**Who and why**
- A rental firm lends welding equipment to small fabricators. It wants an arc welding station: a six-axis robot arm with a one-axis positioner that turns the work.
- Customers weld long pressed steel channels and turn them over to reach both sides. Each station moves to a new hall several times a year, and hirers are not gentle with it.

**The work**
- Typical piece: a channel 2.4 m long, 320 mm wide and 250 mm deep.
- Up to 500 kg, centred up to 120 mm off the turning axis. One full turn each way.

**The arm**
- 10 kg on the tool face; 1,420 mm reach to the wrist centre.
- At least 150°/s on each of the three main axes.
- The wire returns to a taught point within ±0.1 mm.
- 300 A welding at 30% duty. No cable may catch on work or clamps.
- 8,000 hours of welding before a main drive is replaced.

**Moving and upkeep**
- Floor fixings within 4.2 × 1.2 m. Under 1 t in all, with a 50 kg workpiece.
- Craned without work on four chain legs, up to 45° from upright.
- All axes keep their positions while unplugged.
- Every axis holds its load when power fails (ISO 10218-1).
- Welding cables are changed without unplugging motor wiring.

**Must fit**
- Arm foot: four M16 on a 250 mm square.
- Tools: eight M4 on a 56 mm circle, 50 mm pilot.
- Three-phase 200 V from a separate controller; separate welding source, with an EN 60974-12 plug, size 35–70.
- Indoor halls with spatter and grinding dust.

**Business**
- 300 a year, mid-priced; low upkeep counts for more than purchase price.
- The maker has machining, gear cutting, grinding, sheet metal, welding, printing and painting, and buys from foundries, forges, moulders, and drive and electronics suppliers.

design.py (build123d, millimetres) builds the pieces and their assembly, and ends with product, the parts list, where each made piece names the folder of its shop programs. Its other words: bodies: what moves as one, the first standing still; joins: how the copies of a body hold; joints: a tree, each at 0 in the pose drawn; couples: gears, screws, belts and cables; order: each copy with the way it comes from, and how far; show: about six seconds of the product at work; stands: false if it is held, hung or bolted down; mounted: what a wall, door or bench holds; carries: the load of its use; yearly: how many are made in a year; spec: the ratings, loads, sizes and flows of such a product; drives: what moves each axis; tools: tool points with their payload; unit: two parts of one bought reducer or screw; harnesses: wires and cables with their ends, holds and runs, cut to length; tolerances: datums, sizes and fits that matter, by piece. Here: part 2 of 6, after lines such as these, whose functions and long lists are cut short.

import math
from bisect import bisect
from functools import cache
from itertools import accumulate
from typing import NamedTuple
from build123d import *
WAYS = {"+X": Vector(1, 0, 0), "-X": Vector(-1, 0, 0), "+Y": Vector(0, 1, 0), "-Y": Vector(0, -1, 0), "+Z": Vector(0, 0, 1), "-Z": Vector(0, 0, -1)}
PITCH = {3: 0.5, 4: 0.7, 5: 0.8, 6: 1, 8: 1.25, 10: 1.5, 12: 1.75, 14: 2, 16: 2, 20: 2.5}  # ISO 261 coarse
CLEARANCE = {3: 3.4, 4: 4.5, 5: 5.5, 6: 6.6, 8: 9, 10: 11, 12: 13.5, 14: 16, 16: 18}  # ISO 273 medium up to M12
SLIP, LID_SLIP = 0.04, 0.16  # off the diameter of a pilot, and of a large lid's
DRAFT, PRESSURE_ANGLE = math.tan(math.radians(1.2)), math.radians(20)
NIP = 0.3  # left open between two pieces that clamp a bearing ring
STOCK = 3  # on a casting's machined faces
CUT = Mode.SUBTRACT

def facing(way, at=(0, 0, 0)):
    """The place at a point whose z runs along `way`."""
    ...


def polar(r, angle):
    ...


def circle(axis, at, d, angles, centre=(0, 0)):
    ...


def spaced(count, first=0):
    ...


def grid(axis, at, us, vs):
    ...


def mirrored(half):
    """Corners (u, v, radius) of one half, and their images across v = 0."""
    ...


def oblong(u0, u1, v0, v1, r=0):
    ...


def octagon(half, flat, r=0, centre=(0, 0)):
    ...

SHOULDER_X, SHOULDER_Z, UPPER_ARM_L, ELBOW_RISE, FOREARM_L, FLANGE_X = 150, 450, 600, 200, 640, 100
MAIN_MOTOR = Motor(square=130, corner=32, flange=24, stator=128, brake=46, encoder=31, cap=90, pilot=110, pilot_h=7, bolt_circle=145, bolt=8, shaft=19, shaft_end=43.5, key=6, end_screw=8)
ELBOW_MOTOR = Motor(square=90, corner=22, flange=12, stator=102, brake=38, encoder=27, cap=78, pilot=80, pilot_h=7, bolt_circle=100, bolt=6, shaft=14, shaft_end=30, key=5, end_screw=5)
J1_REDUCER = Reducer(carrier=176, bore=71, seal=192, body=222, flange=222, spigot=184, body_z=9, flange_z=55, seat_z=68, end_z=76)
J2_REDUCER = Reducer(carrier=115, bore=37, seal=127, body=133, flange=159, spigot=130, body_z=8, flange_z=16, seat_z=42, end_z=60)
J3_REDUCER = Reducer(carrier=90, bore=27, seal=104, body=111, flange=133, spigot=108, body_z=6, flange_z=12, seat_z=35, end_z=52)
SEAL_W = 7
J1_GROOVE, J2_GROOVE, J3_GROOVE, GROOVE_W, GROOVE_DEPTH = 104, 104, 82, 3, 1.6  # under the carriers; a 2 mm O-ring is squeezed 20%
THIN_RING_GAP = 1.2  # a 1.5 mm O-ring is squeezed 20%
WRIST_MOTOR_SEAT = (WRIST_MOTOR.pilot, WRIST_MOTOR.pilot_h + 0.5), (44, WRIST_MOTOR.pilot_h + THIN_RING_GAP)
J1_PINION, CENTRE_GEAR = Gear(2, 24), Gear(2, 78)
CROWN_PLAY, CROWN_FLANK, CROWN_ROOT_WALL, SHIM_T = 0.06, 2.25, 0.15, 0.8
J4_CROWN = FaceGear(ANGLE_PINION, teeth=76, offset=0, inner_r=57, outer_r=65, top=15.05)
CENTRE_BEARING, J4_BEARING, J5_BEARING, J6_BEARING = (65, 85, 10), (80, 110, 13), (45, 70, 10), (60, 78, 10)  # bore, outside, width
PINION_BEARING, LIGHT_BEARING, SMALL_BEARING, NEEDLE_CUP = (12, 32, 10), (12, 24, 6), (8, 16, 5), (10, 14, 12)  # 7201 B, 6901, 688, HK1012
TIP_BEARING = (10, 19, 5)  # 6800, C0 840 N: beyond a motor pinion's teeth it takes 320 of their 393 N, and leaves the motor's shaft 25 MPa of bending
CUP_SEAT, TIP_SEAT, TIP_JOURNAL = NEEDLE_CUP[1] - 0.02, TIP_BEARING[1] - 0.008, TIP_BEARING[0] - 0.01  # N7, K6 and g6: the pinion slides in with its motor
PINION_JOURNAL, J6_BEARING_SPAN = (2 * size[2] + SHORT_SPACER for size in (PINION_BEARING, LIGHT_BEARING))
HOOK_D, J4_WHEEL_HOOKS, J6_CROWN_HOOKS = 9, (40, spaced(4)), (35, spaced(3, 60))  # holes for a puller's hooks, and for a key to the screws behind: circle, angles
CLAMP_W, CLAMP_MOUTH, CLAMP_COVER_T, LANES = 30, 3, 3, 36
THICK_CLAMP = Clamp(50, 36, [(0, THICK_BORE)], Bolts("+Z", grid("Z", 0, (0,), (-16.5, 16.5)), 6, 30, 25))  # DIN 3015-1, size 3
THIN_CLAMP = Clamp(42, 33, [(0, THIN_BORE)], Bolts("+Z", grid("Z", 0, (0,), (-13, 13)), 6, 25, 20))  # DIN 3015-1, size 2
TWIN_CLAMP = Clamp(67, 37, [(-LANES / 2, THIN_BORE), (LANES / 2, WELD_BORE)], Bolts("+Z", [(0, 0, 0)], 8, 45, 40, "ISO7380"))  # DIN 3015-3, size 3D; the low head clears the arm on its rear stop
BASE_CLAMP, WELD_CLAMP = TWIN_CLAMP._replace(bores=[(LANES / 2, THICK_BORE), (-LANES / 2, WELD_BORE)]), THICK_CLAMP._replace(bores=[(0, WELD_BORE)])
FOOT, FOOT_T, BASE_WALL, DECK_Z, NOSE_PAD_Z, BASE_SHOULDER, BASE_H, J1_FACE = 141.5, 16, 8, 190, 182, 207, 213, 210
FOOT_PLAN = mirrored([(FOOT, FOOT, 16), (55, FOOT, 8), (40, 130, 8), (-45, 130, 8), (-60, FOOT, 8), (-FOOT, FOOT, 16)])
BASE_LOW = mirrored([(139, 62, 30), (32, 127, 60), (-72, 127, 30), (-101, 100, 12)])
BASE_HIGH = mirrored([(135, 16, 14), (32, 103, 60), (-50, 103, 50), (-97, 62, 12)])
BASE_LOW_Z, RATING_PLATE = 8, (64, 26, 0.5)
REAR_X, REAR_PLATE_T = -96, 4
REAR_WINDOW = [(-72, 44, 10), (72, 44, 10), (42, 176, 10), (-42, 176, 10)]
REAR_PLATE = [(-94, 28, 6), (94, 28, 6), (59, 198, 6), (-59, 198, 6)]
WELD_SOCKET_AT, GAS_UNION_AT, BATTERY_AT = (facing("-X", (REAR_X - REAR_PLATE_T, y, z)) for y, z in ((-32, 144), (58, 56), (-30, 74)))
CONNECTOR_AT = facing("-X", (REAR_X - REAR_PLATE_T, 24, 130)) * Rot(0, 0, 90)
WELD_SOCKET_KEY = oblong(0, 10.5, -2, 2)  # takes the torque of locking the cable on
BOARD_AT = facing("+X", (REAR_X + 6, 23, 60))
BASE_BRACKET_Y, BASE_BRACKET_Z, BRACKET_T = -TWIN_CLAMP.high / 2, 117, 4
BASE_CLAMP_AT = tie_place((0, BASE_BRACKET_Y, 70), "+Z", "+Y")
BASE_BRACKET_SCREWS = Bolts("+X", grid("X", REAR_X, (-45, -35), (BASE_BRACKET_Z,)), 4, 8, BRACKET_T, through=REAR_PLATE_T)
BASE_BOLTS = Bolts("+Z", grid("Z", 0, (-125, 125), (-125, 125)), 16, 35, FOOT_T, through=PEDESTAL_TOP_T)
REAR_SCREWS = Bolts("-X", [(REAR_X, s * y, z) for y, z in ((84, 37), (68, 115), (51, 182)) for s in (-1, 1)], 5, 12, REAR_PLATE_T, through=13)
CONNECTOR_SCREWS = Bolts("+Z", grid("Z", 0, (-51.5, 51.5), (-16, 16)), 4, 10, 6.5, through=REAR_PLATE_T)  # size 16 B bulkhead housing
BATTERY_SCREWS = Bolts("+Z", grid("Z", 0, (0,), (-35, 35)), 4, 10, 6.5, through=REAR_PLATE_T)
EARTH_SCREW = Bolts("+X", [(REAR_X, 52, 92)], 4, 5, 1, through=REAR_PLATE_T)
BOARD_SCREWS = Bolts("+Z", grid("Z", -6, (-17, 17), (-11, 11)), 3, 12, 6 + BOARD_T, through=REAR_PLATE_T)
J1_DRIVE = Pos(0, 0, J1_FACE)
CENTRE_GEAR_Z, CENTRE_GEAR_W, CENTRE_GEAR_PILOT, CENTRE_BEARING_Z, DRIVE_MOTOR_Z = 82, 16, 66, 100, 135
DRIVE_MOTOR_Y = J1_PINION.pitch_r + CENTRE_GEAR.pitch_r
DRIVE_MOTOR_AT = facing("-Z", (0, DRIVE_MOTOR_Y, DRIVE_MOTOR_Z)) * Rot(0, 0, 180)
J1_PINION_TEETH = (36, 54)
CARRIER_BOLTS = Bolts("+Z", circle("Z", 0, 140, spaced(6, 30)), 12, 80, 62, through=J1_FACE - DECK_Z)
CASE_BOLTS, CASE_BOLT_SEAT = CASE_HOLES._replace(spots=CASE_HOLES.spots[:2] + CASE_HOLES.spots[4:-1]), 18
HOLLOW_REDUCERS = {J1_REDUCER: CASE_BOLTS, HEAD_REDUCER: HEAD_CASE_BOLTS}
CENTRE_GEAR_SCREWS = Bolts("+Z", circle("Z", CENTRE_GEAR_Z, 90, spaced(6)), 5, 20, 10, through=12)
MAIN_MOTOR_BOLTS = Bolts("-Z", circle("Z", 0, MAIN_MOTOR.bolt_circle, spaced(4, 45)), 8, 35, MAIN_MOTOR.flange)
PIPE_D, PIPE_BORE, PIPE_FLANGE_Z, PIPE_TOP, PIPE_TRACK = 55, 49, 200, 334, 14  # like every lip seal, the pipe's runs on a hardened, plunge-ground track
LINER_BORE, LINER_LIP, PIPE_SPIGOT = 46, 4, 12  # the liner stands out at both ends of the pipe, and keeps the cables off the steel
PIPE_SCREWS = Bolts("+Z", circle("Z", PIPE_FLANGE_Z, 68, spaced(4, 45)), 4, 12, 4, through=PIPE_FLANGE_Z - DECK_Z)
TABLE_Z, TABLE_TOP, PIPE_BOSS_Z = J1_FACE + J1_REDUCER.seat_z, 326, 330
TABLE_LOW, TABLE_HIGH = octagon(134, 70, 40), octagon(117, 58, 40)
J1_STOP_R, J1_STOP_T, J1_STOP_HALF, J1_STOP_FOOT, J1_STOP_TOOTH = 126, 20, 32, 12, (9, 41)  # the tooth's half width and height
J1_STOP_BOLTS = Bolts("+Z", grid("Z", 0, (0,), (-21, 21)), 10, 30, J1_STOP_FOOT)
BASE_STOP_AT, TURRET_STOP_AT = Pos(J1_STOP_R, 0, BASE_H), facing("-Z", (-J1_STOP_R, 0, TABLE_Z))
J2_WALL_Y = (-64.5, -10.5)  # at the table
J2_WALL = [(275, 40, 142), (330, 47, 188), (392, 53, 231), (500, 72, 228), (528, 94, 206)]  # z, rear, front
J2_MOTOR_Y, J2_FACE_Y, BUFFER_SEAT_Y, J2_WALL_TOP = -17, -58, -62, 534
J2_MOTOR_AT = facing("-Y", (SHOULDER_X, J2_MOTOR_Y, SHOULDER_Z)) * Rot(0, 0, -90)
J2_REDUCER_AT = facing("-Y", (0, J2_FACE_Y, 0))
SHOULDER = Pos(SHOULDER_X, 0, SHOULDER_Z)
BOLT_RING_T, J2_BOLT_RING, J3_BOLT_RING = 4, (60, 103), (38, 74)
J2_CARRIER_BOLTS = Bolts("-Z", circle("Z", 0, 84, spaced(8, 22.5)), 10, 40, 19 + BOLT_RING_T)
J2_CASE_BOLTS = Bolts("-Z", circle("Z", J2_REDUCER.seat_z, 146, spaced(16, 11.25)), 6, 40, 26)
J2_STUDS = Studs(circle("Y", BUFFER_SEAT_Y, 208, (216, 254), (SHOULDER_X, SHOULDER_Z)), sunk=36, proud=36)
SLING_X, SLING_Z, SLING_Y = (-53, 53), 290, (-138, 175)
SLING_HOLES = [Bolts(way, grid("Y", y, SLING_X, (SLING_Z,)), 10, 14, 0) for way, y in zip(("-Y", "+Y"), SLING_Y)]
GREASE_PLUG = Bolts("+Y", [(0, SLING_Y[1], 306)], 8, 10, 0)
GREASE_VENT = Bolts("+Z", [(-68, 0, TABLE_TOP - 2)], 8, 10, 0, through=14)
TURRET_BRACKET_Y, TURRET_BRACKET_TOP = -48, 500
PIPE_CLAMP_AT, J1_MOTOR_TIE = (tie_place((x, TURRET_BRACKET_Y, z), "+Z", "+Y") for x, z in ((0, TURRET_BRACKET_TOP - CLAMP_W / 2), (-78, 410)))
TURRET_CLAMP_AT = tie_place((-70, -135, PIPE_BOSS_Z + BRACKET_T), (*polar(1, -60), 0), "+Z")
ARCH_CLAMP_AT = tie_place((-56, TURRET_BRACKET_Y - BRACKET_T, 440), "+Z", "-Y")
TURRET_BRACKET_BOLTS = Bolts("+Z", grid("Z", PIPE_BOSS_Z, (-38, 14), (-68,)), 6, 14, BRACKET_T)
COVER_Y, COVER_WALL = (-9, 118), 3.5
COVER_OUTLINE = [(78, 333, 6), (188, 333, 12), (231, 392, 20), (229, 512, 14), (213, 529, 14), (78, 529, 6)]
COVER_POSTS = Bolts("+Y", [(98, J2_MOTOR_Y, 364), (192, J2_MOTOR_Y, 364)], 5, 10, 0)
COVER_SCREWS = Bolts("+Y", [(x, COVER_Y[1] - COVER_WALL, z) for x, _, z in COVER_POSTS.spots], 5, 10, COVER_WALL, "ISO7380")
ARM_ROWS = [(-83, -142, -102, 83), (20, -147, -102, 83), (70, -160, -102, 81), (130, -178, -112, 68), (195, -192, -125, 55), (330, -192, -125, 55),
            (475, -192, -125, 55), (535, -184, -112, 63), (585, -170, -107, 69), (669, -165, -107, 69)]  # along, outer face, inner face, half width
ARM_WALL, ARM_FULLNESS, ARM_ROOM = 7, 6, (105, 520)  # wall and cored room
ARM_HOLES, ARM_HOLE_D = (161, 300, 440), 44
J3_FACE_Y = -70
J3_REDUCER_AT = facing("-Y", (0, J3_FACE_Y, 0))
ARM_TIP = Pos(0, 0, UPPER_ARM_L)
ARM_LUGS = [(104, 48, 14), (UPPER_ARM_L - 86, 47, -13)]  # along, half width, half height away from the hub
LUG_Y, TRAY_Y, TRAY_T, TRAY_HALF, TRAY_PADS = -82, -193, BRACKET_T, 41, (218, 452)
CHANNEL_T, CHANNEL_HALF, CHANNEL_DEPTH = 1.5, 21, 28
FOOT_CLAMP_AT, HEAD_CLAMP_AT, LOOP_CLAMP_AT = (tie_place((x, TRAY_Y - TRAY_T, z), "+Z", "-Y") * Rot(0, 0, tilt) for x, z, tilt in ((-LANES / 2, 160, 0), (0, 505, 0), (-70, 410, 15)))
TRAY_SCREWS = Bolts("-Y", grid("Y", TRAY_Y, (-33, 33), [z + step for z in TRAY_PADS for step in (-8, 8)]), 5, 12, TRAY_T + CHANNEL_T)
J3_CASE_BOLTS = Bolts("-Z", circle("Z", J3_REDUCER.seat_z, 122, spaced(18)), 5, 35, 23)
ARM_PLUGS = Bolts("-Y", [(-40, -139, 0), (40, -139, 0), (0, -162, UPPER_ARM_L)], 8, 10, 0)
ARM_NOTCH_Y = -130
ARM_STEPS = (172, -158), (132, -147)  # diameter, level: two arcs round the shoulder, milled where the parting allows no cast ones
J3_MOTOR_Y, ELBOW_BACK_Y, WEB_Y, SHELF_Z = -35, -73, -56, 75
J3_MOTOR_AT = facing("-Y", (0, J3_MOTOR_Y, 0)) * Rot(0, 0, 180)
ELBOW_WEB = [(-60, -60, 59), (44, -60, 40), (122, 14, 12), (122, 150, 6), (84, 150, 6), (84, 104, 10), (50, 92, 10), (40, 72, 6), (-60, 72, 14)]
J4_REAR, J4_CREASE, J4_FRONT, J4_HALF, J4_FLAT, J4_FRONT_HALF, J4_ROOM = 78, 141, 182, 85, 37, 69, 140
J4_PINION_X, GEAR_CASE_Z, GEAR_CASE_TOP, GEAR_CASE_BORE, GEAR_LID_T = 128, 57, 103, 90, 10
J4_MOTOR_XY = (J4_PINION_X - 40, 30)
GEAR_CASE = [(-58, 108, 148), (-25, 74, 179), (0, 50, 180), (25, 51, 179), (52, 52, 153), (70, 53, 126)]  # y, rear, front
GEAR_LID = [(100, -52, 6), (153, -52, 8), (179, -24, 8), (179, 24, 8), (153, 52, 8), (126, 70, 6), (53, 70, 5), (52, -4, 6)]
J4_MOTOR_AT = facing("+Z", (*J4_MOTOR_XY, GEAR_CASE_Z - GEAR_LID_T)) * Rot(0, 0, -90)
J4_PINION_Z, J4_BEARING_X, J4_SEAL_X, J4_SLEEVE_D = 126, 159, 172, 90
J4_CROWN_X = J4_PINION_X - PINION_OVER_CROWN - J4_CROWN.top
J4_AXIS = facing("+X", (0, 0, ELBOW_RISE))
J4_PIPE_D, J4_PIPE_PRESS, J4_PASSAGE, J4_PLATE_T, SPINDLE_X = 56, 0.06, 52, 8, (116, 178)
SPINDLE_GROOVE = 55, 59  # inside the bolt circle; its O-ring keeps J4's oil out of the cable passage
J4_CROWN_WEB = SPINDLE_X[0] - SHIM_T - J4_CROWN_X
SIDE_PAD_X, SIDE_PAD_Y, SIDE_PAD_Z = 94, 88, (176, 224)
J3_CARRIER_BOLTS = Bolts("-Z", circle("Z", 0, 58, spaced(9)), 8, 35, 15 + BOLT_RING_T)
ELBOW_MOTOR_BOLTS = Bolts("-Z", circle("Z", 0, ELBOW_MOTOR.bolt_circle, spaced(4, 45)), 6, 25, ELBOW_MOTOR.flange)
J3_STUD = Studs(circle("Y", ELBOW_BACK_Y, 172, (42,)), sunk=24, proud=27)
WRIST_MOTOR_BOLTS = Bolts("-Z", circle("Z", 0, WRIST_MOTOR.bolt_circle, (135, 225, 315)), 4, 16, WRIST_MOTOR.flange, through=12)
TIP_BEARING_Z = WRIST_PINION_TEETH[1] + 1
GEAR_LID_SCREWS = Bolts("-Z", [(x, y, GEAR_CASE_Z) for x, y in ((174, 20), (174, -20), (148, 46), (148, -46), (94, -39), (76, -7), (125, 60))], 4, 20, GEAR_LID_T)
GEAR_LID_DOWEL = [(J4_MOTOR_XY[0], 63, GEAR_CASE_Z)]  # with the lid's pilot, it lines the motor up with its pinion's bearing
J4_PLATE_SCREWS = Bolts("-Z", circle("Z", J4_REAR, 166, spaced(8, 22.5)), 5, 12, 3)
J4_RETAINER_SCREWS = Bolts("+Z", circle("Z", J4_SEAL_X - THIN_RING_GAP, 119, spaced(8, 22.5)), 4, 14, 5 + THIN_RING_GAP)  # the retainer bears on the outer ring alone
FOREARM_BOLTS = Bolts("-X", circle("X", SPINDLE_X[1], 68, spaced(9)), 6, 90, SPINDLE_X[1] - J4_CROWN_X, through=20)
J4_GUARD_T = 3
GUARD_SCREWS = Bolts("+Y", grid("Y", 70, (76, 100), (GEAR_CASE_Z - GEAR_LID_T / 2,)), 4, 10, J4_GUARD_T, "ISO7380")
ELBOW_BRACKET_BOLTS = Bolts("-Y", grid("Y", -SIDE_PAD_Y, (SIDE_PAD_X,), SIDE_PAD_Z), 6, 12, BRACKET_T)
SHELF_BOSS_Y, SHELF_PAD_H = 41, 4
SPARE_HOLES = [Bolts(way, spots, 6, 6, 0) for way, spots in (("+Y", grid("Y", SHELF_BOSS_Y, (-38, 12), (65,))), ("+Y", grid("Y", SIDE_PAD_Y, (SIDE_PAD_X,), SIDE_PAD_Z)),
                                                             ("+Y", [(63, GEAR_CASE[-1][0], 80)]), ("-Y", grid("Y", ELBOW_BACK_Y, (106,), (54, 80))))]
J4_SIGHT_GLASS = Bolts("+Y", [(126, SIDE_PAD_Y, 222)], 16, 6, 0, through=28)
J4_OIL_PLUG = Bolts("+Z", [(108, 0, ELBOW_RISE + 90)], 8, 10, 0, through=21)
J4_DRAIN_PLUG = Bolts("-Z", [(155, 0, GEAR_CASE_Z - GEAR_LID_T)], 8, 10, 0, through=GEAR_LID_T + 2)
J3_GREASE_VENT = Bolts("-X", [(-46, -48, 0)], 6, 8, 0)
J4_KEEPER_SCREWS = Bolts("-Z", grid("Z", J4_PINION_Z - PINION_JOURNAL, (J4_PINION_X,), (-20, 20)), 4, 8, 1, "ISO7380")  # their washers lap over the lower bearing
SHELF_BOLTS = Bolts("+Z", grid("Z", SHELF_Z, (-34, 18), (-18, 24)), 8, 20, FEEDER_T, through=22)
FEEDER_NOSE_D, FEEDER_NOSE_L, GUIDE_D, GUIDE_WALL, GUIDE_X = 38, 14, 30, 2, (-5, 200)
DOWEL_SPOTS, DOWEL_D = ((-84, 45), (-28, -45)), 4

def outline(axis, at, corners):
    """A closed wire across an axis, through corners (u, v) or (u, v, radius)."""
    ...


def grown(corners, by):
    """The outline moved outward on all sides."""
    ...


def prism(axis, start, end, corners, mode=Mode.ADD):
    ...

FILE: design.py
def blend(axis, sections, edge=0, mode=Mode.ADD):
    """A ruled loft through sections (place, corners); edge rounds the last one."""
    solid = Solid.make_loft([outline(axis, at, corners) for at, corners in sections], ruled=True)
    if edge:
        solid = solid.fillet(edge, [e for e in solid.edges() if all(abs((e @ t).dot(WAYS["+" + axis]) - sections[-1][0]) < 1e-4 for t in (0, 1))])
    add(solid, mode=mode)


def drafted(axis, start, end, corners, edge=0, mode=Mode.ADD):
    blend(axis, [(start, corners), (end, grown(corners, -DRAFT * abs(end - start)))], edge, mode)


def coved(r):
    """Blends the last boss into the casting."""
    fillet(edges(Select.NEW), r)


def disc(u, v, d):
    return oblong(u - d / 2, u + d / 2, v - d / 2, v + d / 2, d / 2)


def spun(profile):
    """A solid of revolution about z through corners (diameter, z) or (diameter, z, chamfer)."""
    spots, out = [Vector(c[0] / 2, 0, c[1]) for c in profile], []
    for k, (here, corner) in enumerate(zip(spots, profile)):
        out += [here + (spots[j % len(spots)] - here).normalized() * corner[2] for j in (k - 1, k + 1)] if len(corner) > 2 and corner[2] else [here]
    return Solid.revolve(Face(Wire.make_polygon(out)), 360, Axis.Z)


def turned(profile, place=Location(), mode=Mode.ADD):
    add(spun(profile).moved(place), mode=mode)


def rod(d, z0, z1, lead=0):
    return [(0, z0), (d, z0, lead), (d, z1, lead), (0, z1)]


def ring(bore, d, z0, z1, lead=0):
    return [(bore, z0, lead), (d, z0, lead), (d, z1, lead), (bore, z1, lead)]


def sunk(way, spots, profile):
    tool = spun(profile)
    add([tool.moved(facing(way, s)) for s in spots], mode=CUT)


def bored(way, spots, *steps, lead=0.0, above=0.0):
    """Stepped bores (diameter, depth) down from a face that looks along `way`; lead chamfers the mouth, above clears what stands over it."""
    first = steps[0][0]
    profile = [(0, above), (first + 2 * lead, above)] + [(first, -lead)] * bool(lead)
    for (d, depth), (smaller, _) in zip(steps, [*steps[1:], (0, 0)]):
        profile += [(d, -depth), (smaller, -depth)]
    sunk(way, spots, profile)


def drill_point(d):
    return d / 2 / math.tan(math.radians(59))


def drilled(way, spots, d, depth):
    sunk(way, spots, [(0, 0), (d, 0), (d, -depth), (0, -depth - drill_point(d))])


def tapped(*groups):
    for b in groups:
        core, floor = b.d - PITCH[b.d], b.depth + 2 * PITCH[b.d]
        pilot = [(0, -b.depth)] if b.through else [(core, -b.depth), (core, -floor), (0, -floor - drill_point(core))]
        sunk(b.way, b.spots, [(0, 0), (b.d, 0), (b.d, -b.depth), *pilot])


def cleared(*groups, head=0, rise=0):
    """Clearance holes; head and rise give a counterbore over the seat."""
    for b in groups:
        d = CLEARANCE[b.d]
        top = [(d, b.grip), (head, b.grip), (head, b.grip + rise), (0, b.grip + rise)] if head else [(d, b.grip), (0, b.grip)]
        if b.kind == "ISO10642":
            top = [(d, b.grip - (2.3 * b.d - d) / 2), (2.3 * b.d, b.grip), (0, b.grip)]
        sunk(b.way, b.spots, [(0, 0), (d, 0), *top])


def faced(way, at, corners=oblong(-900, 900, -900, 900), rise=30):
    """Takes off what stands over a machined face."""
    prism(way[1], at, at + rise * (1 if "+" in way else -1), corners, CUT)


def spot_faced(b, d):
    bored(b.way, b.spots, (d, 0), above=5)


def carrier_groove(place, d):
    turned(ring(d - 2 * GROOVE_W, d, -GROOVE_DEPTH, 0), place, CUT)


def tie_slots(place, apart):
    with Locations(place), GridLocations(0, apart, 1, 2):
        Box(8, 4, 10, mode=CUT)


def clamp_foot(clamp):
    return oblong(-CLAMP_W / 2, CLAMP_W / 2, -clamp.across / 2, clamp.across / 2, 2)


def clamp_threads(*held):
    """The holes in a bracket for clamps, each given with its place."""
    return [clamp.screws._replace(through=BRACKET_T).moved(place) for clamp, place in held]


def hook_holes(hooks, top, depth):
    bored("+Z", circle("Z", top, *hooks), (HOOK_D, depth))


def tip_bearing_seat(motor_at, way):
    _, d, w = TIP_BEARING
    bored(way, [(motor_at * Pos(0, 0, TIP_BEARING_Z)).position], (TIP_SEAT, w), (d - 3, w + 1))


def keyway(bore, width, z0, z1):
    prism("Z", z0, z1, oblong(0, keyway_top(bore, width), -width / 2, width / 2), CUT)


def keyway_top(bore, width):
    return bore / 2 + {3: 1.4, 4: 1.8, 5: 2.3, 6: 2.8}[width]  # DIN 6885


def key_seat(hub, middle):
    prism("X", hub.key_floor, hub.bore, oblong(-hub.key / 2, hub.key / 2, middle - hub.key_l / 2, middle + hub.key_l / 2, hub.key / 2), CUT)


def spur_teeth(gear, z0, z1):
    """Cuts involute gaps into a blank; a tooth stands on +x."""
    def flank(r, side):
        half = math.degrees(gear.half_tooth(r))
        return Vector(*polar(r, half if side < 0 else 360 / gear.teeth - half), z0)

    deepest = gear.tip_r - 2 * gear.module
    low, high = max(gear.base_r, deepest), gear.tip_r + 0.08 * gear.module
    flanks = [Edge.make_spline([flank(low + share * (high - low), side) for share in (0, 0.1, 0.3, 0.6, 1)]) for side in (-1, 1)]
    root = [p for side in (-1, 1) for p in [flank(low, side), *[flank(deepest, side)] * (low > deepest), flank(gear.root_r, side) * 0.8 + flank(gear.root_r, -side) * 0.2][::-side]]
    gap = Face(Wire([*flanks, *(Edge.make_line(a, b) for a, b in zip(root, root[1:])), Edge.make_three_point_arc(flank(high, -1), (*polar(high, 180 / gear.teeth), z0), flank(high, 1))]))
    extrude([gap.rotate(Axis.Z, a) for a in spaced(gear.teeth)], z1 - z0, dir=(0, 0, 1), mode=CUT)


def crown_flank(crown, x, depth, side):
    """A point of a face gear's flank, at x along the pinion and a depth under the tips: as far as the pinion's tooth reaches while the two roll together."""
    pinion, reach = crown.pinion, []
    under = pinion.tip_r - 2 * pinion.module + depth
    for k in range(-100, 101):
        swing = math.acos(under / pinion.tip_r) * k / 100
        turn = (swing - side * pinion.half_tooth(under / math.cos(swing))) * pinion.teeth / crown.teeth
        reach.append(side * (crown.offset + under * math.tan(swing) - x * math.sin(turn)) / math.cos(turn))
    return Vector(x, side * (max(reach) + CROWN_PLAY / 2), crown.top - depth)


def crown_stations(crown, count=7):
    """Even steps along the pinion, from inside the teeth to outside them."""
    half = 2 * crown.pinion.module
    inner, outer = math.sqrt(crown.inner_r ** 2 - (crown.offset + half) ** 2) - 0.2, math.sqrt(crown.outer_r ** 2 - max(crown.offset - half, 0) ** 2) + 0.2
    return [inner + (outer - inner) * k / (count - 1) for k in range(count)]


def crown_teeth(crown):
    """Gaps whose flanks bear on the pinion over the whole face, with a round root."""
    sections, down = [], Vector(0, 0, -1)
    for x in crown_stations(crown):
        flanks = [[crown_flank(crown, x, CROWN_FLANK - (CROWN_FLANK + 0.05) * k / 6, side) for k in range(7)] for side in (-1, 1)]
        a, b = (flank[0] + down * CROWN_ROOT_WALL for flank in flanks)
        sections.append(Wire([Edge.make_spline(flanks[0][::-1], parameters=range(7)), Edge.make_line(flanks[0][0], a), Edge.make_three_point_arc(a, (a + b + down * (b - a).length) / 2, b),
                              Edge.make_line(b, flanks[1][0]), Edge.make_spline(flanks[1], parameters=range(7)), Edge.make_line(flanks[1][-1], flanks[0][-1])]))
    gap = Solid.make_loft(sections)
    add([gap.rotate(Axis.Z, a) for a in spaced(crown.teeth)], mode=CUT)


def folded(axis, start, end, path, t, r):
    """Bent sheet: path is one face of it, seen along the axis; the metal lies to the path's left."""
    spots, one, other = [Vector(*p) for p in path], [], []
    for k, here in enumerate(spots):
        a = (here - spots[k - 1]).normalized() if k else (spots[1] - here).normalized()
        b = (spots[k + 1] - here).normalized() if k < len(spots) - 1 else a
        left, turn = here + Vector(-a.Y - b.Y, a.X + b.X) * t / (1 + a.dot(b)), a.cross(b).Z
        one.append((here.X, here.Y, (abs(turn) > 1e-6) * (r + t * (turn > 0))))
        other.append((left.X, left.Y, (abs(turn) > 1e-6) * (r + t * (turn < 0))))
    prism(axis, start, end, one + other[::-1])


def round_hull(circles):
    """Corners of the outline that wraps circles (u, v, radius), given anticlockwise."""
    normals = []
    for (u0, v0, r0), (u1, v1, r1) in zip(circles, circles[1:] + circles[:1]):
        normals.append(Vector(*polar(1, math.degrees(math.atan2(v1 - v0, u1 - u0) - math.acos((r0 - r1) / math.hypot(u1 - u0, v1 - v0))))))
    tips = [Vector(u, v) + (normals[k - 1] + normals[k]) * r / (1 + normals[k - 1].dot(normals[k])) for k, (u, v, r) in enumerate(circles)]
    return [(tip.X, tip.Y, c[2]) for tip, c in zip(tips, circles)]


# ---------------------------------------------------------------- smooth lofts
def section(x, y0, y1, z0, z1, n, mid, slope, side):
    """The outline across X at x: y0 to y1 wide at height mid, z0 to z1 high. n: 2 an ellipse, 3 full, 6 nearly square; (above, below) if they differ. Both halves lean in from mid by slope, the draft."""
    y, half, edges = (y0 + y1) / 2, (y1 - y0) / 2, []
    for high, power in zip((z1 - mid, z0 - mid), n if isinstance(n, tuple) else (n, n)):
        if abs(high) < 1e-6:
            edges.append(Edge.make_line((x, y1, mid), (x, y0, mid)))
            continue
        lean = min(slope * abs(high), 0.6 * half)
        turns = [k * math.pi / 400 for k in range(401)]
        rise = [abs(math.sin(t)) ** (2 / power) if 0 < k < 400 else 0 for k, t in enumerate(turns)]
        fine = [Vector(x, y + (half - lean * r) * math.copysign(abs(math.cos(t)) ** (2 / power), math.cos(t)), mid + high * r) for t, r in zip(turns, rise)]
        run = [0, *accumulate((b - a).length for a, b in zip(fine, fine[1:]))]
        spots = [(bisect(run, s := run[-1] * k / 12) - 1, s) for k in range(1, 12)]
        points = [fine[0], *(fine[i] + (fine[i + 1] - fine[i]) * ((s - run[i]) / (run[i + 1] - run[i])) for i, s in spots), fine[-1]]
        ways = [Vector(0, -lean, way * high).normalized() * (run[-1] / 12) for way in (1, -1)]
        edges.append(Edge.make_spline(points, ways, parameters=list(range(13)), scale=False))
    return Wire([edges[side < 0], Edge.make_line((x, y0, mid), (x, y1, mid))] if side else edges)


def rounded(s, depth, how):
    """Rows that close the end s over depth: a "dome", a barrel about "y" or "z" (which narrows at its tip, for draft), or "flat" with an edge of that radius."""
    x, y0, y1, z0, z1, n, mid = s
    y, out = (y0 + y1) / 2, []
    for f in (0.12, 0.2, 0.3, 0.4, 0.5, 0.6, 0.7, 0.8, 0.87, 0.93, 0.97, 0.99, 1):
        fy, fz = {"dome": (f, f), "y": (1, f), "z": (f, 1 - (1 - f) ** 4 * 1.3), "flat": (1, 1)}[how]
        edge = abs(depth) * (1 - f) * (how == "flat")
        out.append((x + depth * (1 - math.sqrt(1 - f * f)), y + (y0 - y) * fy + edge, y + (y1 - y) * fy - edge, mid + (z0 - mid) * fz + edge, mid + (z1 - mid) * fz - edge, n, mid))
    return out


def even(rows):
    """Rows at even steps, on curves that pass through the given ones and never overshoot them: a loft through uneven sections bulges."""
    flat = [(*r[:5], *(r[5] if isinstance(r[5], tuple) else (r[5], r[5])), r[6]) for r in rows]
    steps = [math.hypot(b[0] - a[0], max(abs(v - u) for u, v in zip(a[1:5], b[1:5]))) for a, b in zip(flat, flat[1:])]
    rates = [[(v - u) / h for u, v in zip(a, b)] for a, b, h in zip(flat, flat[1:], steps)]
    slopes = [rates[0], *([2 * p * q / (p + q) if p * q > 0 else 0 for p, q in zip(a, b)] for a, b in zip(rates, rates[1:])), rates[-1]]
    out, count = [], min(max(round(sum(steps) / 15), 20), 40)
    for i in range(count):
        s, k = i * sum(steps) / (count - 1), 0
        while k < len(steps) - 1 and s > steps[k]:
            s, k = s - steps[k], k + 1
        t, h = s / steps[k], steps[k]
        r = [(1 + 2 * t) * (1 - t) ** 2 * a + t * (1 - t) ** 2 * h * p + t * t * (3 - 2 * t) * b + t * t * (t - 1) * h * q for a, b, p, q in zip(flat[k], flat[k + 1], slopes[k], slopes[k + 1])]
        out.append((*r[:5], (r[5], r[6]), r[7]))
    return out


def laid(rows, wall, start, end, past):
    rows = [(*r[:5], r[5] if len(r) > 5 else 2.5, r[6] if len(r) > 6 else (r[3] + r[4]) / 2) for r in rows]
    if wall:
        slope = lambda k, i: (rows[min(k + 1, len(rows) - 1)][i] - rows[max(k - 1, 0)][i]) / (rows[min(k + 1, len(rows) - 1)][0] - rows[max(k - 1, 0)][0])
        rows = [(r[0], *(r[i] + wall * math.hypot(1, slope(k, i)) * (1 if i % 2 else -1) for i in range(1, 5)), *r[5:]) for k, r in enumerate(rows)]
    for way, how in ((1, start), (-1, end)):
        first, rest = (rows[0], rows[1:]) if way > 0 else (rows[-1], rows[-2::-1])
        first = (first[0] + way * (wall if how else -past * bool(wall)), *first[1:])
        rows = ((rounded(first, way * max(how[0] - wall, 1), how[1]) if how else [first]) + rest)[::way]
    return even(rows)


def body(rows, wall=0.0, start=None, end=None, side=0, past=1.0, draft=1.5, at=Plane.XY):
    """A smooth solid along X through rows (x, y0, y1, z0, z1, n, mid); n and mid may be left off; mid = z0 (a flat bottom) is for solid bodies with square or dome ends only.
    start, end: (depth, "dome", "y", "z" or "flat") closes that end inside the first or last x, round or with an edge radius, and the next row lies further in than depth; None cuts it square and leaves it open.
    With wall: the room inside, which runs past an open end. side: 1 or -1 gives only what lies above or below mid; a room then reaches 1 past it, so that a half shell is the one less the other. at: where X, Y and Z lie."""
    rows = [(*r[:6], r[6] - side * bool(wall)) for r in laid(rows, wall, start, end, past)]
    near = [(rows[max(k - 1, 0)], rows[min(k + 1, len(rows) - 1)]) for k in range(len(rows))]
    steep = [min(math.hypot(1, max(abs(b[1] - a[1]), abs(b[2] - a[2])) / (b[0] - a[0])), 4) for a, b in near]
    return Solid.make_loft([at * section(*r, math.tan(math.radians(draft)) * s, side) for r, s in zip(rows, steep)])


# ---------------------------------------------------------------- base
@cache
def base_skin():
    with BuildPart() as skin:
        drafted("Z", -STOCK, FOOT_T, FOOT_PLAN, edge=2)
        blend("Z", [(BASE_LOW_Z, BASE_LOW), (BASE_SHOULDER, BASE_HIGH)], edge=6)
        coved(6)
        turned([(0, DECK_Z), (186, DECK_Z), (184, BASE_H + STOCK), (0, BASE_H + STOCK)])
        coved(3)
        pad = oblong(100, 141, -J1_STOP_HALF - 2, J1_STOP_HALF + 2, 5)
        blend("Z", [(140, oblong(100, 133, -22, 22, 5)), (NOSE_PAD_Z, pad), (BASE_H + STOCK, grown(pad, -0.7))])
        for side in (-1, 1):
            drafted("Z", 8, 68, oblong(-99, -78, side * 98 - 10, side * 98 + 10, 7), edge=5)
    return skin.part


@cache
def base_room():
    with BuildPart() as room:
        low, high = ([(max(x, REAR_X + wall), y, r) for x, y, r in grown(plan, -BASE_WALL)] for plan, wall in ((BASE_LOW, 9), (BASE_HIGH, 12)))
        blend("Z", [(-STOCK, low), (DECK_Z, high)], edge=3)
    return room.part


def make_base():
    with BuildPart() as base:
        add(base_skin())
        add(base_room(), mode=CUT)
        faced("-Z", 0)
        faced("+Z", BASE_H)
        faced("-X", REAR_X, oblong(-150, 150, 22, 230))
        prism("X", REAR_X, REAR_X + 14, REAR_WINDOW, CUT)
        bored("+Z", [(0, 0, BASE_H)], (J1_REDUCER.carrier, BASE_H - J1_FACE), (80, BASE_H - PIPE_FLANGE_Z), (PIPE_D, 25), lead=0.5)
        carrier_groove(J1_DRIVE, J1_GROOVE)
        cleared(BASE_BOLTS)
        tapped(CARRIER_BOLTS.moved(J1_DRIVE), PIPE_SCREWS, REAR_SCREWS, J1_STOP_BOLTS.moved(BASE_STOP_AT))
    return base.part


@cache
def make_j1_stop():
    half, high = J1_STOP_TOOTH
    with BuildPart() as stop:
        prism("X", -J1_STOP_T / 2, J1_STOP_T / 2, [(y, z, r) for z, y, r in mirrored([(high, half, 2), (J1_STOP_FOOT, half, 3), (J1_STOP_FOOT, J1_STOP_HALF, 2), (0, J1_STOP_HALF, 0)])])
        cleared(J1_STOP_BOLTS)
    return stop.part


def make_connector_plate():
    with BuildPart() as plate:
        prism("X", REAR_X - REAR_PLATE_T, REAR_X, REAR_PLATE)
        with Locations(CONNECTOR_AT):
            Box(82, 35, 10, mode=CUT)
        with Locations(BATTERY_AT):
            Box(57, 57, 10, mode=CUT)
        bored("-X", [WELD_SOCKET_AT.position], (16.5, REAR_PLATE_T))
        extrude(WELD_SOCKET_AT * Face(outline("Z", 0, grown(WELD_SOCKET_KEY, 0.2))), REAR_PLATE_T, dir=WAYS["+X"], mode=CUT)
        bored("-X", [GAS_UNION_AT.position], (12.5, REAR_PLATE_T))
        cleared(REAR_SCREWS)
        tapped(*connector_plate_threads())
    return plate.part


def connector_plate_threads():
    return CONNECTOR_SCREWS.moved(CONNECTOR_AT), BATTERY_SCREWS.moved(BATTERY_AT), BOARD_SCREWS.moved(BOARD_AT), BASE_BRACKET_SCREWS, EARTH_SCREW


def make_base_bracket():
    _, y, z = BASE_CLAMP_AT.position
    half, low = BASE_CLAMP.across / 2, z - CLAMP_W / 2
    with BuildPart() as bracket:
        folded("Z", BASE_BRACKET_Z - 10, BASE_BRACKET_Z + 10, [(half, y), (REAR_X, y), (REAR_X, -51)], BRACKET_T, BRACKET_T)
        prism("Y", y - BRACKET_T, y, [(-half, BASE_BRACKET_Z), (-half, low, 4), (half, low, 4), (half, BASE_BRACKET_Z)])
        cleared(BASE_BRACKET_SCREWS)
        tapped(*clamp_threads((BASE_CLAMP, BASE_CLAMP_AT)))
    return bracket.part


def make_j1_pipe():
    seat, top = PIPE_D - SLIP, PIPE_TOP - PIPE_FLANGE_Z
    with BuildPart() as pipe:
        turned([(PIPE_BORE, -PIPE_SPIGOT, 1), (seat, -PIPE_SPIGOT, 0.8), (seat, -6), (seat - 2.4, -6), (seat - 2.4, -4), (seat, -4), (seat, 0), (78, 0, 0.5), (78, 4, 0.5), (PIPE_D + 1.2, 4), (PIPE_D + 1.2, top - PIPE_TRACK),
                (PIPE_D, top - PIPE_TRACK), (PIPE_D, top, 1), (PIPE_BORE, top, 1)])
        cleared(PIPE_SCREWS.seen_from(Pos(0, 0, PIPE_FLANGE_Z)))
    return pipe.part


def make_pipe_liner():
    d, low, top = PIPE_BORE + 0.08, -PIPE_SPIGOT - LINER_LIP, PIPE_TOP - PIPE_FLANGE_Z
    with BuildPart() as liner:
        turned([(LINER_BORE, low + LINER_LIP), (LINER_BORE + 1.4, low), (d, low, 0.4), (d, top), (PIPE_D - 1, top), (PIPE_D - 1, top + LINER_LIP, 0.5),
                (LINER_BORE + 6, top + LINER_LIP), (LINER_BORE + 2, top + LINER_LIP / 2), (LINER_BORE, top - LINER_LIP / 2)])
    return liner.part


# ---------------------------------------------------------------- hollow drive of J1 and the positioner
@cache
def make_centre_gear():
    seat, shoulder = CENTRE_BEARING[0] + 0.01, CENTRE_BEARING_Z - CENTRE_GEAR_Z
    top, tip = shoulder + CENTRE_BEARING[2], 2 * CENTRE_GEAR.tip_r
    with BuildPart() as gear:
        turned([(58, 5), (CENTRE_GEAR_PILOT, 5), (CENTRE_GEAR_PILOT, 0, 0.5), (tip, 0), (tip, CENTRE_GEAR_W), (70, CENTRE_GEAR_W), (70, shoulder), (seat, shoulder), (seat, top, 0.6), (58, top, 0.5)])
        spur_teeth(CENTRE_GEAR, 0, CENTRE_GEAR_W)
        cleared(CENTRE_GEAR_SCREWS.seen_from(Pos(0, 0, CENTRE_GEAR_Z)), head=10, rise=6)
    return gear.part


@cache
def make_main_pinion():
    (z0, z1), tip, bore = J1_PINION_TEETH, 2 * J1_PINION.tip_r, MAIN_MOTOR.shaft
    with BuildPart() as pinion:
        turned([(bore, 8, 0.5), (36, 8, 1), (36, z0), (tip, z0), (tip, z1), (28, z1, 0.5), (28, 44), (bore, 44)])
        spur_teeth(J1_PINION, z0, z1)
        keyway(bore, MAIN_MOTOR.key, 8, 44)
    return pinion.part


def drive_seats(place, size):
    """The seats of reducer, centre gear and motor in the piece that carries the hollow drive."""
    at = lambda y, z: [(place * Pos(0, y, z)).position]
    floor = CENTRE_BEARING_Z - J1_REDUCER.seat_z
    bored("-Z", at(0, J1_REDUCER.seat_z), (size.spigot, 9), (168, floor), (CENTRE_BEARING[1], floor + 10), (76, floor + 11), (60, 60), lead=1)
    bored("+Z", at(DRIVE_MOTOR_Y, DRIVE_MOTOR_Z), (MAIN_MOTOR.pilot, 8), (58, 56), lead=1)
    cleared(HOLLOW_REDUCERS[size].moved(place), head=CASE_BOLT_SEAT, rise=40)
    tapped(MAIN_MOTOR_BOLTS.moved(place * DRIVE_MOTOR_AT))


def motor_well(place):
    """The pocket under the motor as cast."""
    turned([(0, 82), (52, 82, 2), (54, 110), (100, 110, 4), (102, DRIVE_MOTOR_Z + STOCK), (0, DRIVE_MOTOR_Z + STOCK)], place * Pos(0, DRIVE_MOTOR_Y, 0), CUT)


def drive_room(place):
    """The gear room as cast."""
    z = J1_REDUCER.seat_z
    return spun([(0, z - STOCK), (163, z - STOCK), (160, CENTRE_BEARING_Z - STOCK, 4), (0, CENTRE_BEARING_Z - STOCK)]).moved(place)


# ---------------------------------------------------------------- turret
@cache
def turret_skin():
    floor = TABLE_Z - STOCK
    with BuildPart() as skin:
        blend("Z", [(floor, TABLE_LOW), (floor + 14, grown(TABLE_LOW, -0.5)), (TABLE_TOP, TABLE_HIGH)], edge=6)
        lean = lambda z: DRAFT * 0.9 * (z - floor)
        blend("Z", [(z, oblong(rear, front, J2_WALL_Y[0] + lean(z), J2_WALL_Y[1] - lean(z), 9)) for z, rear, front in J2_WALL], edge=6)
        coved(5)
        drafted("Z", floor, J1_FACE + DRIVE_MOTOR_Z + STOCK, oblong(-69, 69, 39, 171, 12))
        coved(5)
        drafted("Z", TABLE_TOP - 4, PIPE_BOSS_Z + STOCK, [(42, 44, 6), (-42, 44, 6), (-52, -80, 10), (28, -80, 10), (42, -10, 20)])
        coved(3)
        for x in SLING_X:
            drafted("Z", floor, SLING_Z + 17, oblong(x - 15, x + 15, SLING_Y[0] - STOCK, SLING_Y[1] + STOCK, 5), edge=4)
            coved(2)
        drafted("Z", floor, 322, oblong(-16, 16, 150, SLING_Y[1] + STOCK, 5), edge=4)
        coved(3)
        drafted("Z", floor, 320, oblong(-143, -110, -J1_STOP_HALF - 1, J1_STOP_HALF + 1, 8), edge=3)
        drafted("Z", TABLE_TOP - 4, 412, oblong(44.5, 80, J2_WALL_Y[0], -19, 5), edge=3)
        blend("Z", [(z, oblong(60 + lean(z), front, J2_WALL_Y[0] - 3.5 + lean(z), -50, 4)) for z, front in ((300, 150), (330, 178), (364, 201))], edge=2)
        drafted("Z", 520, J2_WALL_TOP, oblong(110, 190, -50, -25, 5), edge=2)
        motor_well(J1_DRIVE)
    return skin.part

def make_turret():
    with BuildPart() as turret:
        add(turret_skin())
        add(drive_room(J1_DRIVE), mode=CUT)
        faced("-Z", TABLE_Z)
        faced("+Z", J1_FACE + DRIVE_MOTOR_Z, oblong(-75, 75, 30, 180))
        faced("+Z", PIPE_BOSS_Z, oblong(-60, 44, -85, 39))
        drive_seats(J1_DRIVE, J1_REDUCER)
        bored("+Z", [(0, 0, PIPE_BOSS_Z)], (72, SEAL_W), lead=0.5)
        # shoulder: the motor's seat on the left, the reducer's on the right
        faced("+Y", J2_MOTOR_Y, oblong(82, 260, 356, 560, 10), rise=10)
        bored("+Y", [J2_MOTOR_AT.position], (MAIN_MOTOR.pilot, 8), (104, 22), (44, 45), lead=1)
        bored("-Y", [(SHOULDER_X, J2_FACE_Y - 10, SHOULDER_Z)], (J2_REDUCER.carrier, 10))
        carrier_groove(SHOULDER * J2_REDUCER_AT, J2_GROOVE)
        cleared(J2_CARRIER_BOLTS.moved(SHOULDER * J2_REDUCER_AT))
        bored("-Y", J2_STUDS.spots, (J2_STUDS.buffer + 2, 0), (J2_STUDS.d, J2_STUDS.sunk), above=10)
        for way, y in zip(("-Y", "+Y"), SLING_Y):
            faced(way, y)
        spot_faced(GREASE_VENT, 16)
        tapped(MAIN_MOTOR_BOLTS.moved(J2_MOTOR_AT), J1_STOP_BOLTS.moved(TURRET_STOP_AT), *SLING_HOLES, GREASE_PLUG, GREASE_VENT, TURRET_BRACKET_BOLTS, COVER_POSTS)
        drilled("+Y", GREASE_PLUG.spots, 5, 50)
    return turret.part


def bolt_ring(size, bolts):
    with BuildPart() as part:
        turned(ring(*size, -bolts.grip, BOLT_RING_T - bolts.grip))
        cleared(bolts)
    return part.part


def make_j2_bolt_ring():
    return bolt_ring(J2_BOLT_RING, J2_CARRIER_BOLTS)


def make_j3_bolt_ring():
    return bolt_ring(J3_BOLT_RING, J3_CARRIER_BOLTS)


def stop_stud(studs):
    with BuildPart() as stud:
        turned(rod(studs.d + 0.05, -studs.sunk + 1, studs.proud, 1))
    return stud.part


def make_j2_stop_stud():
    return stop_stud(J2_STUDS)


def make_j3_stop_stud():
    return stop_stud(J3_STUD)


def turret_bracket_threads():
    return clamp_threads((THICK_CLAMP, PIPE_CLAMP_AT), (THICK_CLAMP, ARCH_CLAMP_AT), (TWIN_CLAMP, TURRET_CLAMP_AT))


def make_turret_bracket():
    y, top, end = TURRET_BRACKET_Y, TURRET_BRACKET_TOP, TURRET_CLAMP_AT.position.Y
    with BuildPart() as bracket:
        folded("X", -95, 30, [(end, PIPE_BOSS_Z), (y, PIPE_BOSS_Z), (y, top)], BRACKET_T, BRACKET_T)
        prism("Z", PIPE_BOSS_Z, PIPE_BOSS_Z + BRACKET_T, [(40, -79), (-44, -79, 12), (-44, end), (40, end)], CUT)
        extrude(TURRET_CLAMP_AT * Face(outline("Z", 0, clamp_foot(TWIN_CLAMP))), BRACKET_T, dir=WAYS["-Z"])
        tie_slots(J1_MOTOR_TIE, 12)
        prism("Y", -90, -40, [(-95, 420), (-66, top), (-95, top)], CUT)
        cleared(TURRET_BRACKET_BOLTS)
        tapped(*turret_bracket_threads())
    return bracket.part


def shoulder_cover_skin(wall=0):
    """The cover's outside, or with a wall its inside."""
    with BuildPart() as skin:
        drafted("Y", COVER_Y[0], COVER_Y[1] - wall, grown([(u, v, max(r, 9)) for u, v, r in COVER_OUTLINE], -wall), edge=6 - wall)
    return skin.part


def shoulder_cover_window():
    """Open toward the rear, round the motor and its plugs."""
    with BuildPart() as window:
        drafted("Y", COVER_Y[1] + 1, COVER_Y[0], [(60, 354), (88, 354, 4), (88, 381, 6), (218, 381, 12), (218, 518, 12), (60, 518)])
    return window.part


def make_shoulder_cover():
    with BuildPart() as cover:
        add(shoulder_cover_skin())
        add([shoulder_cover_skin(COVER_WALL), shoulder_cover_window()], mode=CUT)
        cleared(COVER_SCREWS)
    return cover.part


# ---------------------------------------------------------------- upper arm
ALONG_ARM = Plane((0, 0, 0), x_dir=(0, 0, 1), z_dir=(-1, 0, 0))


def arm_rows():
    return [(z, outer, inner, -half, half, ARM_FULLNESS, 0) for z, outer, inner, half in ARM_ROWS]


def arm_hubs():
    return (J2_REDUCER, J2_REDUCER_AT, J2_CASE_BOLTS), (J3_REDUCER, ARM_TIP * J3_REDUCER_AT, J3_CASE_BOLTS)


@cache
def upper_arm_skin():
    with BuildPart() as skin:
        add(body(arm_rows(), start=(ARM_ROWS[0][3], "y"), end=(ARM_ROWS[-1][3], "y"), at=ALONG_ARM))
        for size, place, _ in arm_hubs():
            turned(rod(size.flange, size.seat_z - STOCK, size.seat_z + 22), place)
        for z, wide, high in ARM_LUGS:
            lug = [(x, z + v, r) for v, x, r in mirrored([(-high, 0, 60), (-0.9 * high, wide, 7), (0.4 * high, wide, 7), (high, 0, 120)])]
            drafted("Y", -124, LUG_Y + 0.2, lug, edge=4)
            coved(4)
            prism("Z", z - 20, z + 20, [(-wide, LUG_Y - wide * DRAFT), (0, LUG_Y), (wide, LUG_Y - wide * DRAFT), (wide, LUG_Y + 1), (-wide, LUG_Y + 1)], CUT)
        for z in TRAY_PADS:
            blend("X", [(x, oblong(TRAY_Y - 3 + DRAFT * abs(x), -178, z - 16 + DRAFT * abs(x), z + 16 - DRAFT * abs(x), 2)) for x in (-TRAY_HALF, 0, TRAY_HALF)])
    return skin.part


@cache
def upper_arm_room():
    """The long core with the three holes that carry it, and a pocket in each hub."""
    rows = arm_rows()
    rows = [(ARM_ROOM[0], -170, -112, -70, 70, ARM_FULLNESS, 0), *rows[3:7], (ARM_ROOM[1], -184, -122, -57, 57, ARM_FULLNESS, 0)]
    with BuildPart() as room:
        add(body(rows, ARM_WALL, start=(18, "dome"), end=(22, "dome"), at=ALONG_ARM))
        for z in TRAY_PADS:
            prism("X", -60, 60, [(-200, z - 22), (-177, z - 10, 4), (-177, z + 10, 4), (-200, z + 22)], CUT)
        for z in ARM_HOLES:
            turned(rod(ARM_HOLE_D, 0, 70), facing("+Y", (0, -150, z)))
        for (size, place, _), depth in zip(arm_hubs(), (16, 38)):
            turned([(0, size.seat_z - STOCK), (size.spigot - 8, size.seat_z - STOCK), (size.spigot - 10, size.seat_z + depth, 6), (0, size.seat_z + depth)], place)
    return room.part


def make_upper_arm():
    with BuildPart() as arm:
        add(upper_arm_skin())
        add(upper_arm_room(), mode=CUT)
        for size, place, bolts in arm_hubs():
            seat = [(place * Pos(0, 0, size.seat_z)).position]
            bored("+Y", seat, (size.flange + 4, 0), above=6)
            bored("+Y", seat, (size.spigot, size.end_z - size.seat_z + 1), lead=1)
            tapped(bolts.moved(place))
        faced("-Y", TRAY_Y)
        bored("-Y", ARM_PLUGS.spots, (28, 0), above=14)
        for side in (-1, 1):
            prism("Y", -170, ARM_NOTCH_Y, oblong(side * 65, side * 110, 49, 71, 9), CUT)
        for d, y in ARM_STEPS:
            bored("-Y", [(0, y, 0)], (d, 0), above=15)
        tapped(TRAY_SCREWS, ARM_PLUGS)
        drilled("-Y", ARM_PLUGS.spots, 5, 41)
    return arm.part


def tray_threads():
    return clamp_threads((TWIN_CLAMP, FOOT_CLAMP_AT), (THIN_CLAMP, HEAD_CLAMP_AT), (WELD_CLAMP, LOOP_CLAMP_AT))


def make_cable_tray():
    def corner(place, clamp, along, across):
        at = (place * Pos(along * CLAMP_W / 2, across * clamp.across / 2)).position
        return at.X, at.Z, 5

    top, wide = HEAD_CLAMP_AT.position.Z + CLAMP_W / 2, TRAY_PADS[0] - 16
    ear = [corner(LOOP_CLAMP_AT, WELD_CLAMP, *side) for side in ((1, -1), (1, 1), (-1, 1))]
    foot = [corner(FOOT_CLAMP_AT, TWIN_CLAMP, *side) for side in ((1, 1), (-1, 1), (-1, -1))]
    with BuildPart() as tray:
        prism("Y", TRAY_Y - TRAY_T, TRAY_Y, [*foot, (TRAY_HALF, wide, 5), (TRAY_HALF, top, 5), (-TRAY_HALF, top, 5), (-TRAY_HALF, ear[0][1] + 2, 5), *ear[1:], (-TRAY_HALF, 330, 20), (-TRAY_HALF, wide, 20)])
        cleared(TRAY_SCREWS)
        tapped(*tray_threads())
    return tray.part


def make_cable_cover():
    y, half = TRAY_Y - TRAY_T, CHANNEL_HALF
    with BuildPart() as cover:
        folded("Z", TRAY_PADS[0] - 14, TRAY_PADS[1] + 14, [(TRAY_HALF, y), (half, y), (half, y - CHANNEL_DEPTH), (-half, y - CHANNEL_DEPTH), (-half, y), (-TRAY_HALF, y)], CHANNEL_T, 2)
        bored("-Y", grid("Y", y - CHANNEL_DEPTH - CHANNEL_T, (-12, 12), (250, 456)), (5, CHANNEL_T))
        cleared(TRAY_SCREWS)
    return cover.part


# ---------------------------------------------------------------- elbow casing and J4
def j4_section(half):
    """The J4 housing's octagon; top and bottom fall away from the middle."""
    flat = J4_FLAT * half / J4_HALF
    return [(y, ELBOW_RISE + z, r) for z, y, r in mirrored([(half + DRAFT * flat, 0, 0), (half, flat, 10), (flat, half, 10), (-flat, half, 10), (-half, flat, 10), (-half - DRAFT * flat, 0, 0)])]


def across(y0, y1, corners, edge=0):
    """A boss on the elbow casing that narrows both ways from the middle plane."""
    blend("Y", [(y, grown(corners, -DRAFT * abs(y))) for y in (y0, 0, y1)], edge)


@cache
def elbow_skin():
    with BuildPart() as skin:
        blend("X", [(J4_REAR - STOCK, j4_section(J4_HALF)), (J4_CREASE, j4_section(J4_HALF)), (J4_FRONT + STOCK, j4_section(J4_FRONT_HALF))])
        across(-60, 34, oblong(88, 162, 90, 135, 8), edge=5)
        blend("Y", [(y, oblong(x0, x1, GEAR_CASE_Z - 5 + DRAFT * abs(y), GEAR_CASE_TOP - DRAFT * abs(y), 3.5)) for y, x0, x1 in GEAR_CASE])
        coved(2)
        drafted("Y", WEB_Y, ELBOW_BACK_Y - STOCK, ELBOW_WEB)
        drafted("Y", J3_MOTOR_Y + STOCK, WEB_Y - 2, oblong(-48, 48, -48, 48, 22))
        coved(4)
        drafted("Y", -45, WEB_Y - 2, disc(*J3_STUD.spots[0][::2], 37))
        coved(2)
        across(WEB_Y - 2, 38, oblong(-48, 60, 53, SHELF_Z + 4, 4))
        for x, y, z in SPARE_HOLES[0].spots:
            drafted("Y", 36, y, disc(x, z, 16))
        across(-SIDE_PAD_Y - STOCK, SIDE_PAD_Y + STOCK, oblong(SIDE_PAD_X - 12, SIDE_PAD_X + 12, SIDE_PAD_Z[0] - 12, SIDE_PAD_Z[1] + 12, 9))
        coved(2.5)
        drafted("Y", 72, SIDE_PAD_Y + STOCK, disc(*J4_SIGHT_GLASS.spots[0][::2], 32))
        across(-26, 26, oblong(J4_REAR + 2, 136, 274, J4_OIL_PLUG.spots[0][2] + STOCK, 3))
        coved(3)
    return skin.part


@cache
def elbow_room():
    with BuildPart() as room:
        turned([(0, J4_REAR - STOCK), (J4_ROOM, J4_REAR - STOCK), (J4_ROOM, 140), (96, 153), (96, J4_FRONT + STOCK), (0, J4_FRONT + STOCK)], J4_AXIS)
        turned([(0, 40), (85, 40), (83, 87, 3), (0, 87)], Pos(J4_PINION_X, 0, 0))
    return room.part


def make_elbow_casing():
    with BuildPart() as casing:
        add(elbow_skin())
        add(elbow_room(), mode=CUT)
        # J3
        faced("-Y", ELBOW_BACK_Y, oblong(-80, 140, -80, 148))
        faced("+Y", J3_MOTOR_Y, oblong(-52, 52, -52, 52), rise=5)
        bored("+Y", [J3_MOTOR_AT.position], (ELBOW_MOTOR.pilot, 8), (75, 20), (34, 40), lead=1)
        bored("-Y", [(0, ELBOW_BACK_Y, 0)], (J3_REDUCER.carrier, J3_FACE_Y - ELBOW_BACK_Y), lead=0.5)
        carrier_groove(J3_REDUCER_AT, J3_GROOVE)
        bored("-Y", J3_STUD.spots, (J3_STUD.d, J3_STUD.sunk))
        spot_faced(J3_GREASE_VENT, 12)
        cleared(J3_CARRIER_BOLTS.moved(J3_REDUCER_AT))
        # J4 spindle
        faced("-X", J4_REAR, oblong(-100, 100, 110, 300))
        faced("+X", J4_FRONT)
        bored("-X", [(J4_REAR, 0, ELBOW_RISE)], (146, 3 + THIN_RING_GAP), lead=0.5)
        bored("+X", [(J4_FRONT, 0, ELBOW_RISE)], (130, J4_FRONT - J4_SEAL_X + THIN_RING_GAP), (J4_BEARING[1], J4_FRONT - J4_BEARING_X), (101, 34), lead=0.5)
        # J4 spur stage and pinion
        faced("-Z", GEAR_CASE_Z, [(49, -24, 10), (66, -24, 10), (96, -54, 10), (200, -54), (200, 90), (49, 90)], rise=8)
        seat = J4_PINION_Z - GEAR_CASE_Z
        bored("-Z", [(J4_PINION_X, 0, GEAR_CASE_Z)], (GEAR_CASE_BORE, seat - PINION_JOURNAL), (PINION_BEARING[1], seat), (22.5, seat + 10), lead=0.5)
        bored("-Z", [(*J4_MOTOR_XY, GEAR_CASE_Z)], (22, TIP_BEARING_Z - GEAR_LID_T))
        tip_bearing_seat(J4_MOTOR_AT, "-Z")
        drilled("-Z", GEAR_LID_DOWEL, DOWEL_D, 8)
        for way, side in (("-Y", -1), ("+Y", 1)):
            faced(way, side * SIDE_PAD_Y)
        faced("+Z", SHELF_Z, oblong(-60, 36, -60, 50), rise=8)
        faced("+Z", SHELF_Z - SHELF_PAD_H, oblong(-23, 7, -80, 39), rise=8)
        faced("+Z", J4_OIL_PLUG.spots[0][2])
        tapped(ELBOW_MOTOR_BOLTS.moved(J3_MOTOR_AT), GEAR_LID_SCREWS, J4_PLATE_SCREWS.moved(J4_AXIS), J4_RETAINER_SCREWS.moved(J4_AXIS))
        tapped(ELBOW_BRACKET_BOLTS, *SPARE_HOLES, J4_SIGHT_GLASS, J4_OIL_PLUG, SHELF_BOLTS, J3_GREASE_VENT, J4_KEEPER_SCREWS)
    return casing.part


def make_j4_gear_lid():
    with BuildPart() as lid:
        prism("Z", GEAR_CASE_Z - GEAR_LID_T, GEAR_CASE_Z, GEAR_LID)
        turned(rod(GEAR_CASE_BORE - SLIP, 0, 2), Pos(J4_PINION_X, 0, GEAR_CASE_Z))
        bored("-Z", [J4_MOTOR_AT.position], *WRIST_MOTOR_SEAT, (20, GEAR_LID_T + 2), lead=0.5)
        cleared(GEAR_LID_SCREWS)
        bored("+Z", GEAR_LID_DOWEL, (DOWEL_D, GEAR_LID_T))
        tapped(WRIST_MOTOR_BOLTS.moved(J4_MOTOR_AT), GUARD_SCREWS, J4_DRAIN_PLUG)
    return lid.part


def make_j4_motor_guard():
    y = GUARD_SCREWS.spots[0][1]
    with BuildPart() as guard:
        folded("Z", -70, -2, [(56, y), (123, y), (123, -4)], J4_GUARD_T, J4_GUARD_T)
        prism("Y", y, y + J4_GUARD_T, [(56, -2), (114, -2), (114, 2), (168, 52, 2), (168, 56, 1), (56, 56, 3)])
        cleared(GUARD_SCREWS)
    return guard.part


def make_j4_rear_plate():
    with BuildPart() as plate:
        prism("Z", -J4_PLATE_T, 0, octagon(J4_HALF, J4_FLAT, 10))
        turned(rod(146 - LID_SLIP, 0, 3))
        bored("-Z", [(0, 0, -J4_PLATE_T)], (72, SEAL_W), (60, 11), lead=0.5)
        cleared(J4_PLATE_SCREWS.seen_from(Pos(0, 0, J4_REAR)), head=10, rise=5)
    return plate.part


def make_j4_retainer():
    top = J4_FRONT - J4_SEAL_X
    with BuildPart() as retainer:
        turned([(100, 0), (130 - LID_SLIP, 0, 0.5), (130 - LID_SLIP, top, 0.5), (105, top, 0.5), (105, top - SEAL_W), (100, top - SEAL_W)])
        cleared(J4_RETAINER_SCREWS.seen_from(Pos(0, 0, J4_SEAL_X)), head=8, rise=5)
    return retainer.part


def make_j4_spindle():
    shoulder, end, seat = J4_BEARING_X - SPINDLE_X[0], SPINDLE_X[1] - NIP - SPINDLE_X[0], J4_BEARING[0] - 0.01
    with BuildPart() as spindle:
        turned([(J4_PIPE_D, 0, 0.5), (88, 0, 0.5), (88, shoulder), (seat, shoulder), (seat, end, 0.8), (J4_PASSAGE, end, 0.5), (J4_PASSAGE, 12), (J4_PIPE_D, 12)])
        turned(ring(*SPINDLE_GROOVE, end + NIP - THIN_RING_GAP, end), mode=CUT)
        cleared(FOREARM_BOLTS.seen_from(facing("+X", (SPINDLE_X[0], 0, 0))))
    return spindle.part


def make_j4_pipe():
    d = J4_PIPE_D + J4_PIPE_PRESS
    mouth = [(J4_PASSAGE, 5), (J4_PASSAGE + 0.8, 1.6), (J4_PASSAGE + 2.2, 0)]  # flared where the wires come in
    with BuildPart() as pipe:
        turned([*mouth, (d, 0, 0.4), (d, 62, 0.6), (J4_PASSAGE, 62)])
    return pipe.part


def make_guide_tube():
    with BuildPart() as tube:
        turned(ring(GUIDE_D - 2 * GUIDE_WALL, GUIDE_D, *GUIDE_X))
    return tube.part


def crown_rim(crown, web):
    """A face gear's turned section from its back, over the teeth, to the top of its web."""
    return [(2 * crown.outer_r, 0, 0.4), (2 * crown.outer_r, crown.top), (2 * crown.inner_r, crown.top), (2 * crown.inner_r, web)]


def make_j4_face_gear():
    with BuildPart() as gear:
        turned([(J4_PIPE_D + 0.1, 0, 0.5), *crown_rim(J4_CROWN, J4_CROWN_WEB), (J4_PIPE_D + 0.1, J4_CROWN_WEB)])
        crown_teeth(J4_CROWN)
        cleared(FOREARM_BOLTS.seen_from(facing("+X", (J4_CROWN_X, 0, 0))))
    return gear.part


def gear_shim(bore, d, bolts):
    with BuildPart() as shim:
        turned(ring(bore, d, 0, SHIM_T))
        bored("+Z", [(x, y, SHIM_T) for x, y, _ in bolts.seen_from(facing("+X")).spots], (CLEARANCE[bolts.d], SHIM_T))
    return shim.part


def make_j4_shim():
    return gear_shim(J4_PIPE_D + 0.5, 87, FOREARM_BOLTS)
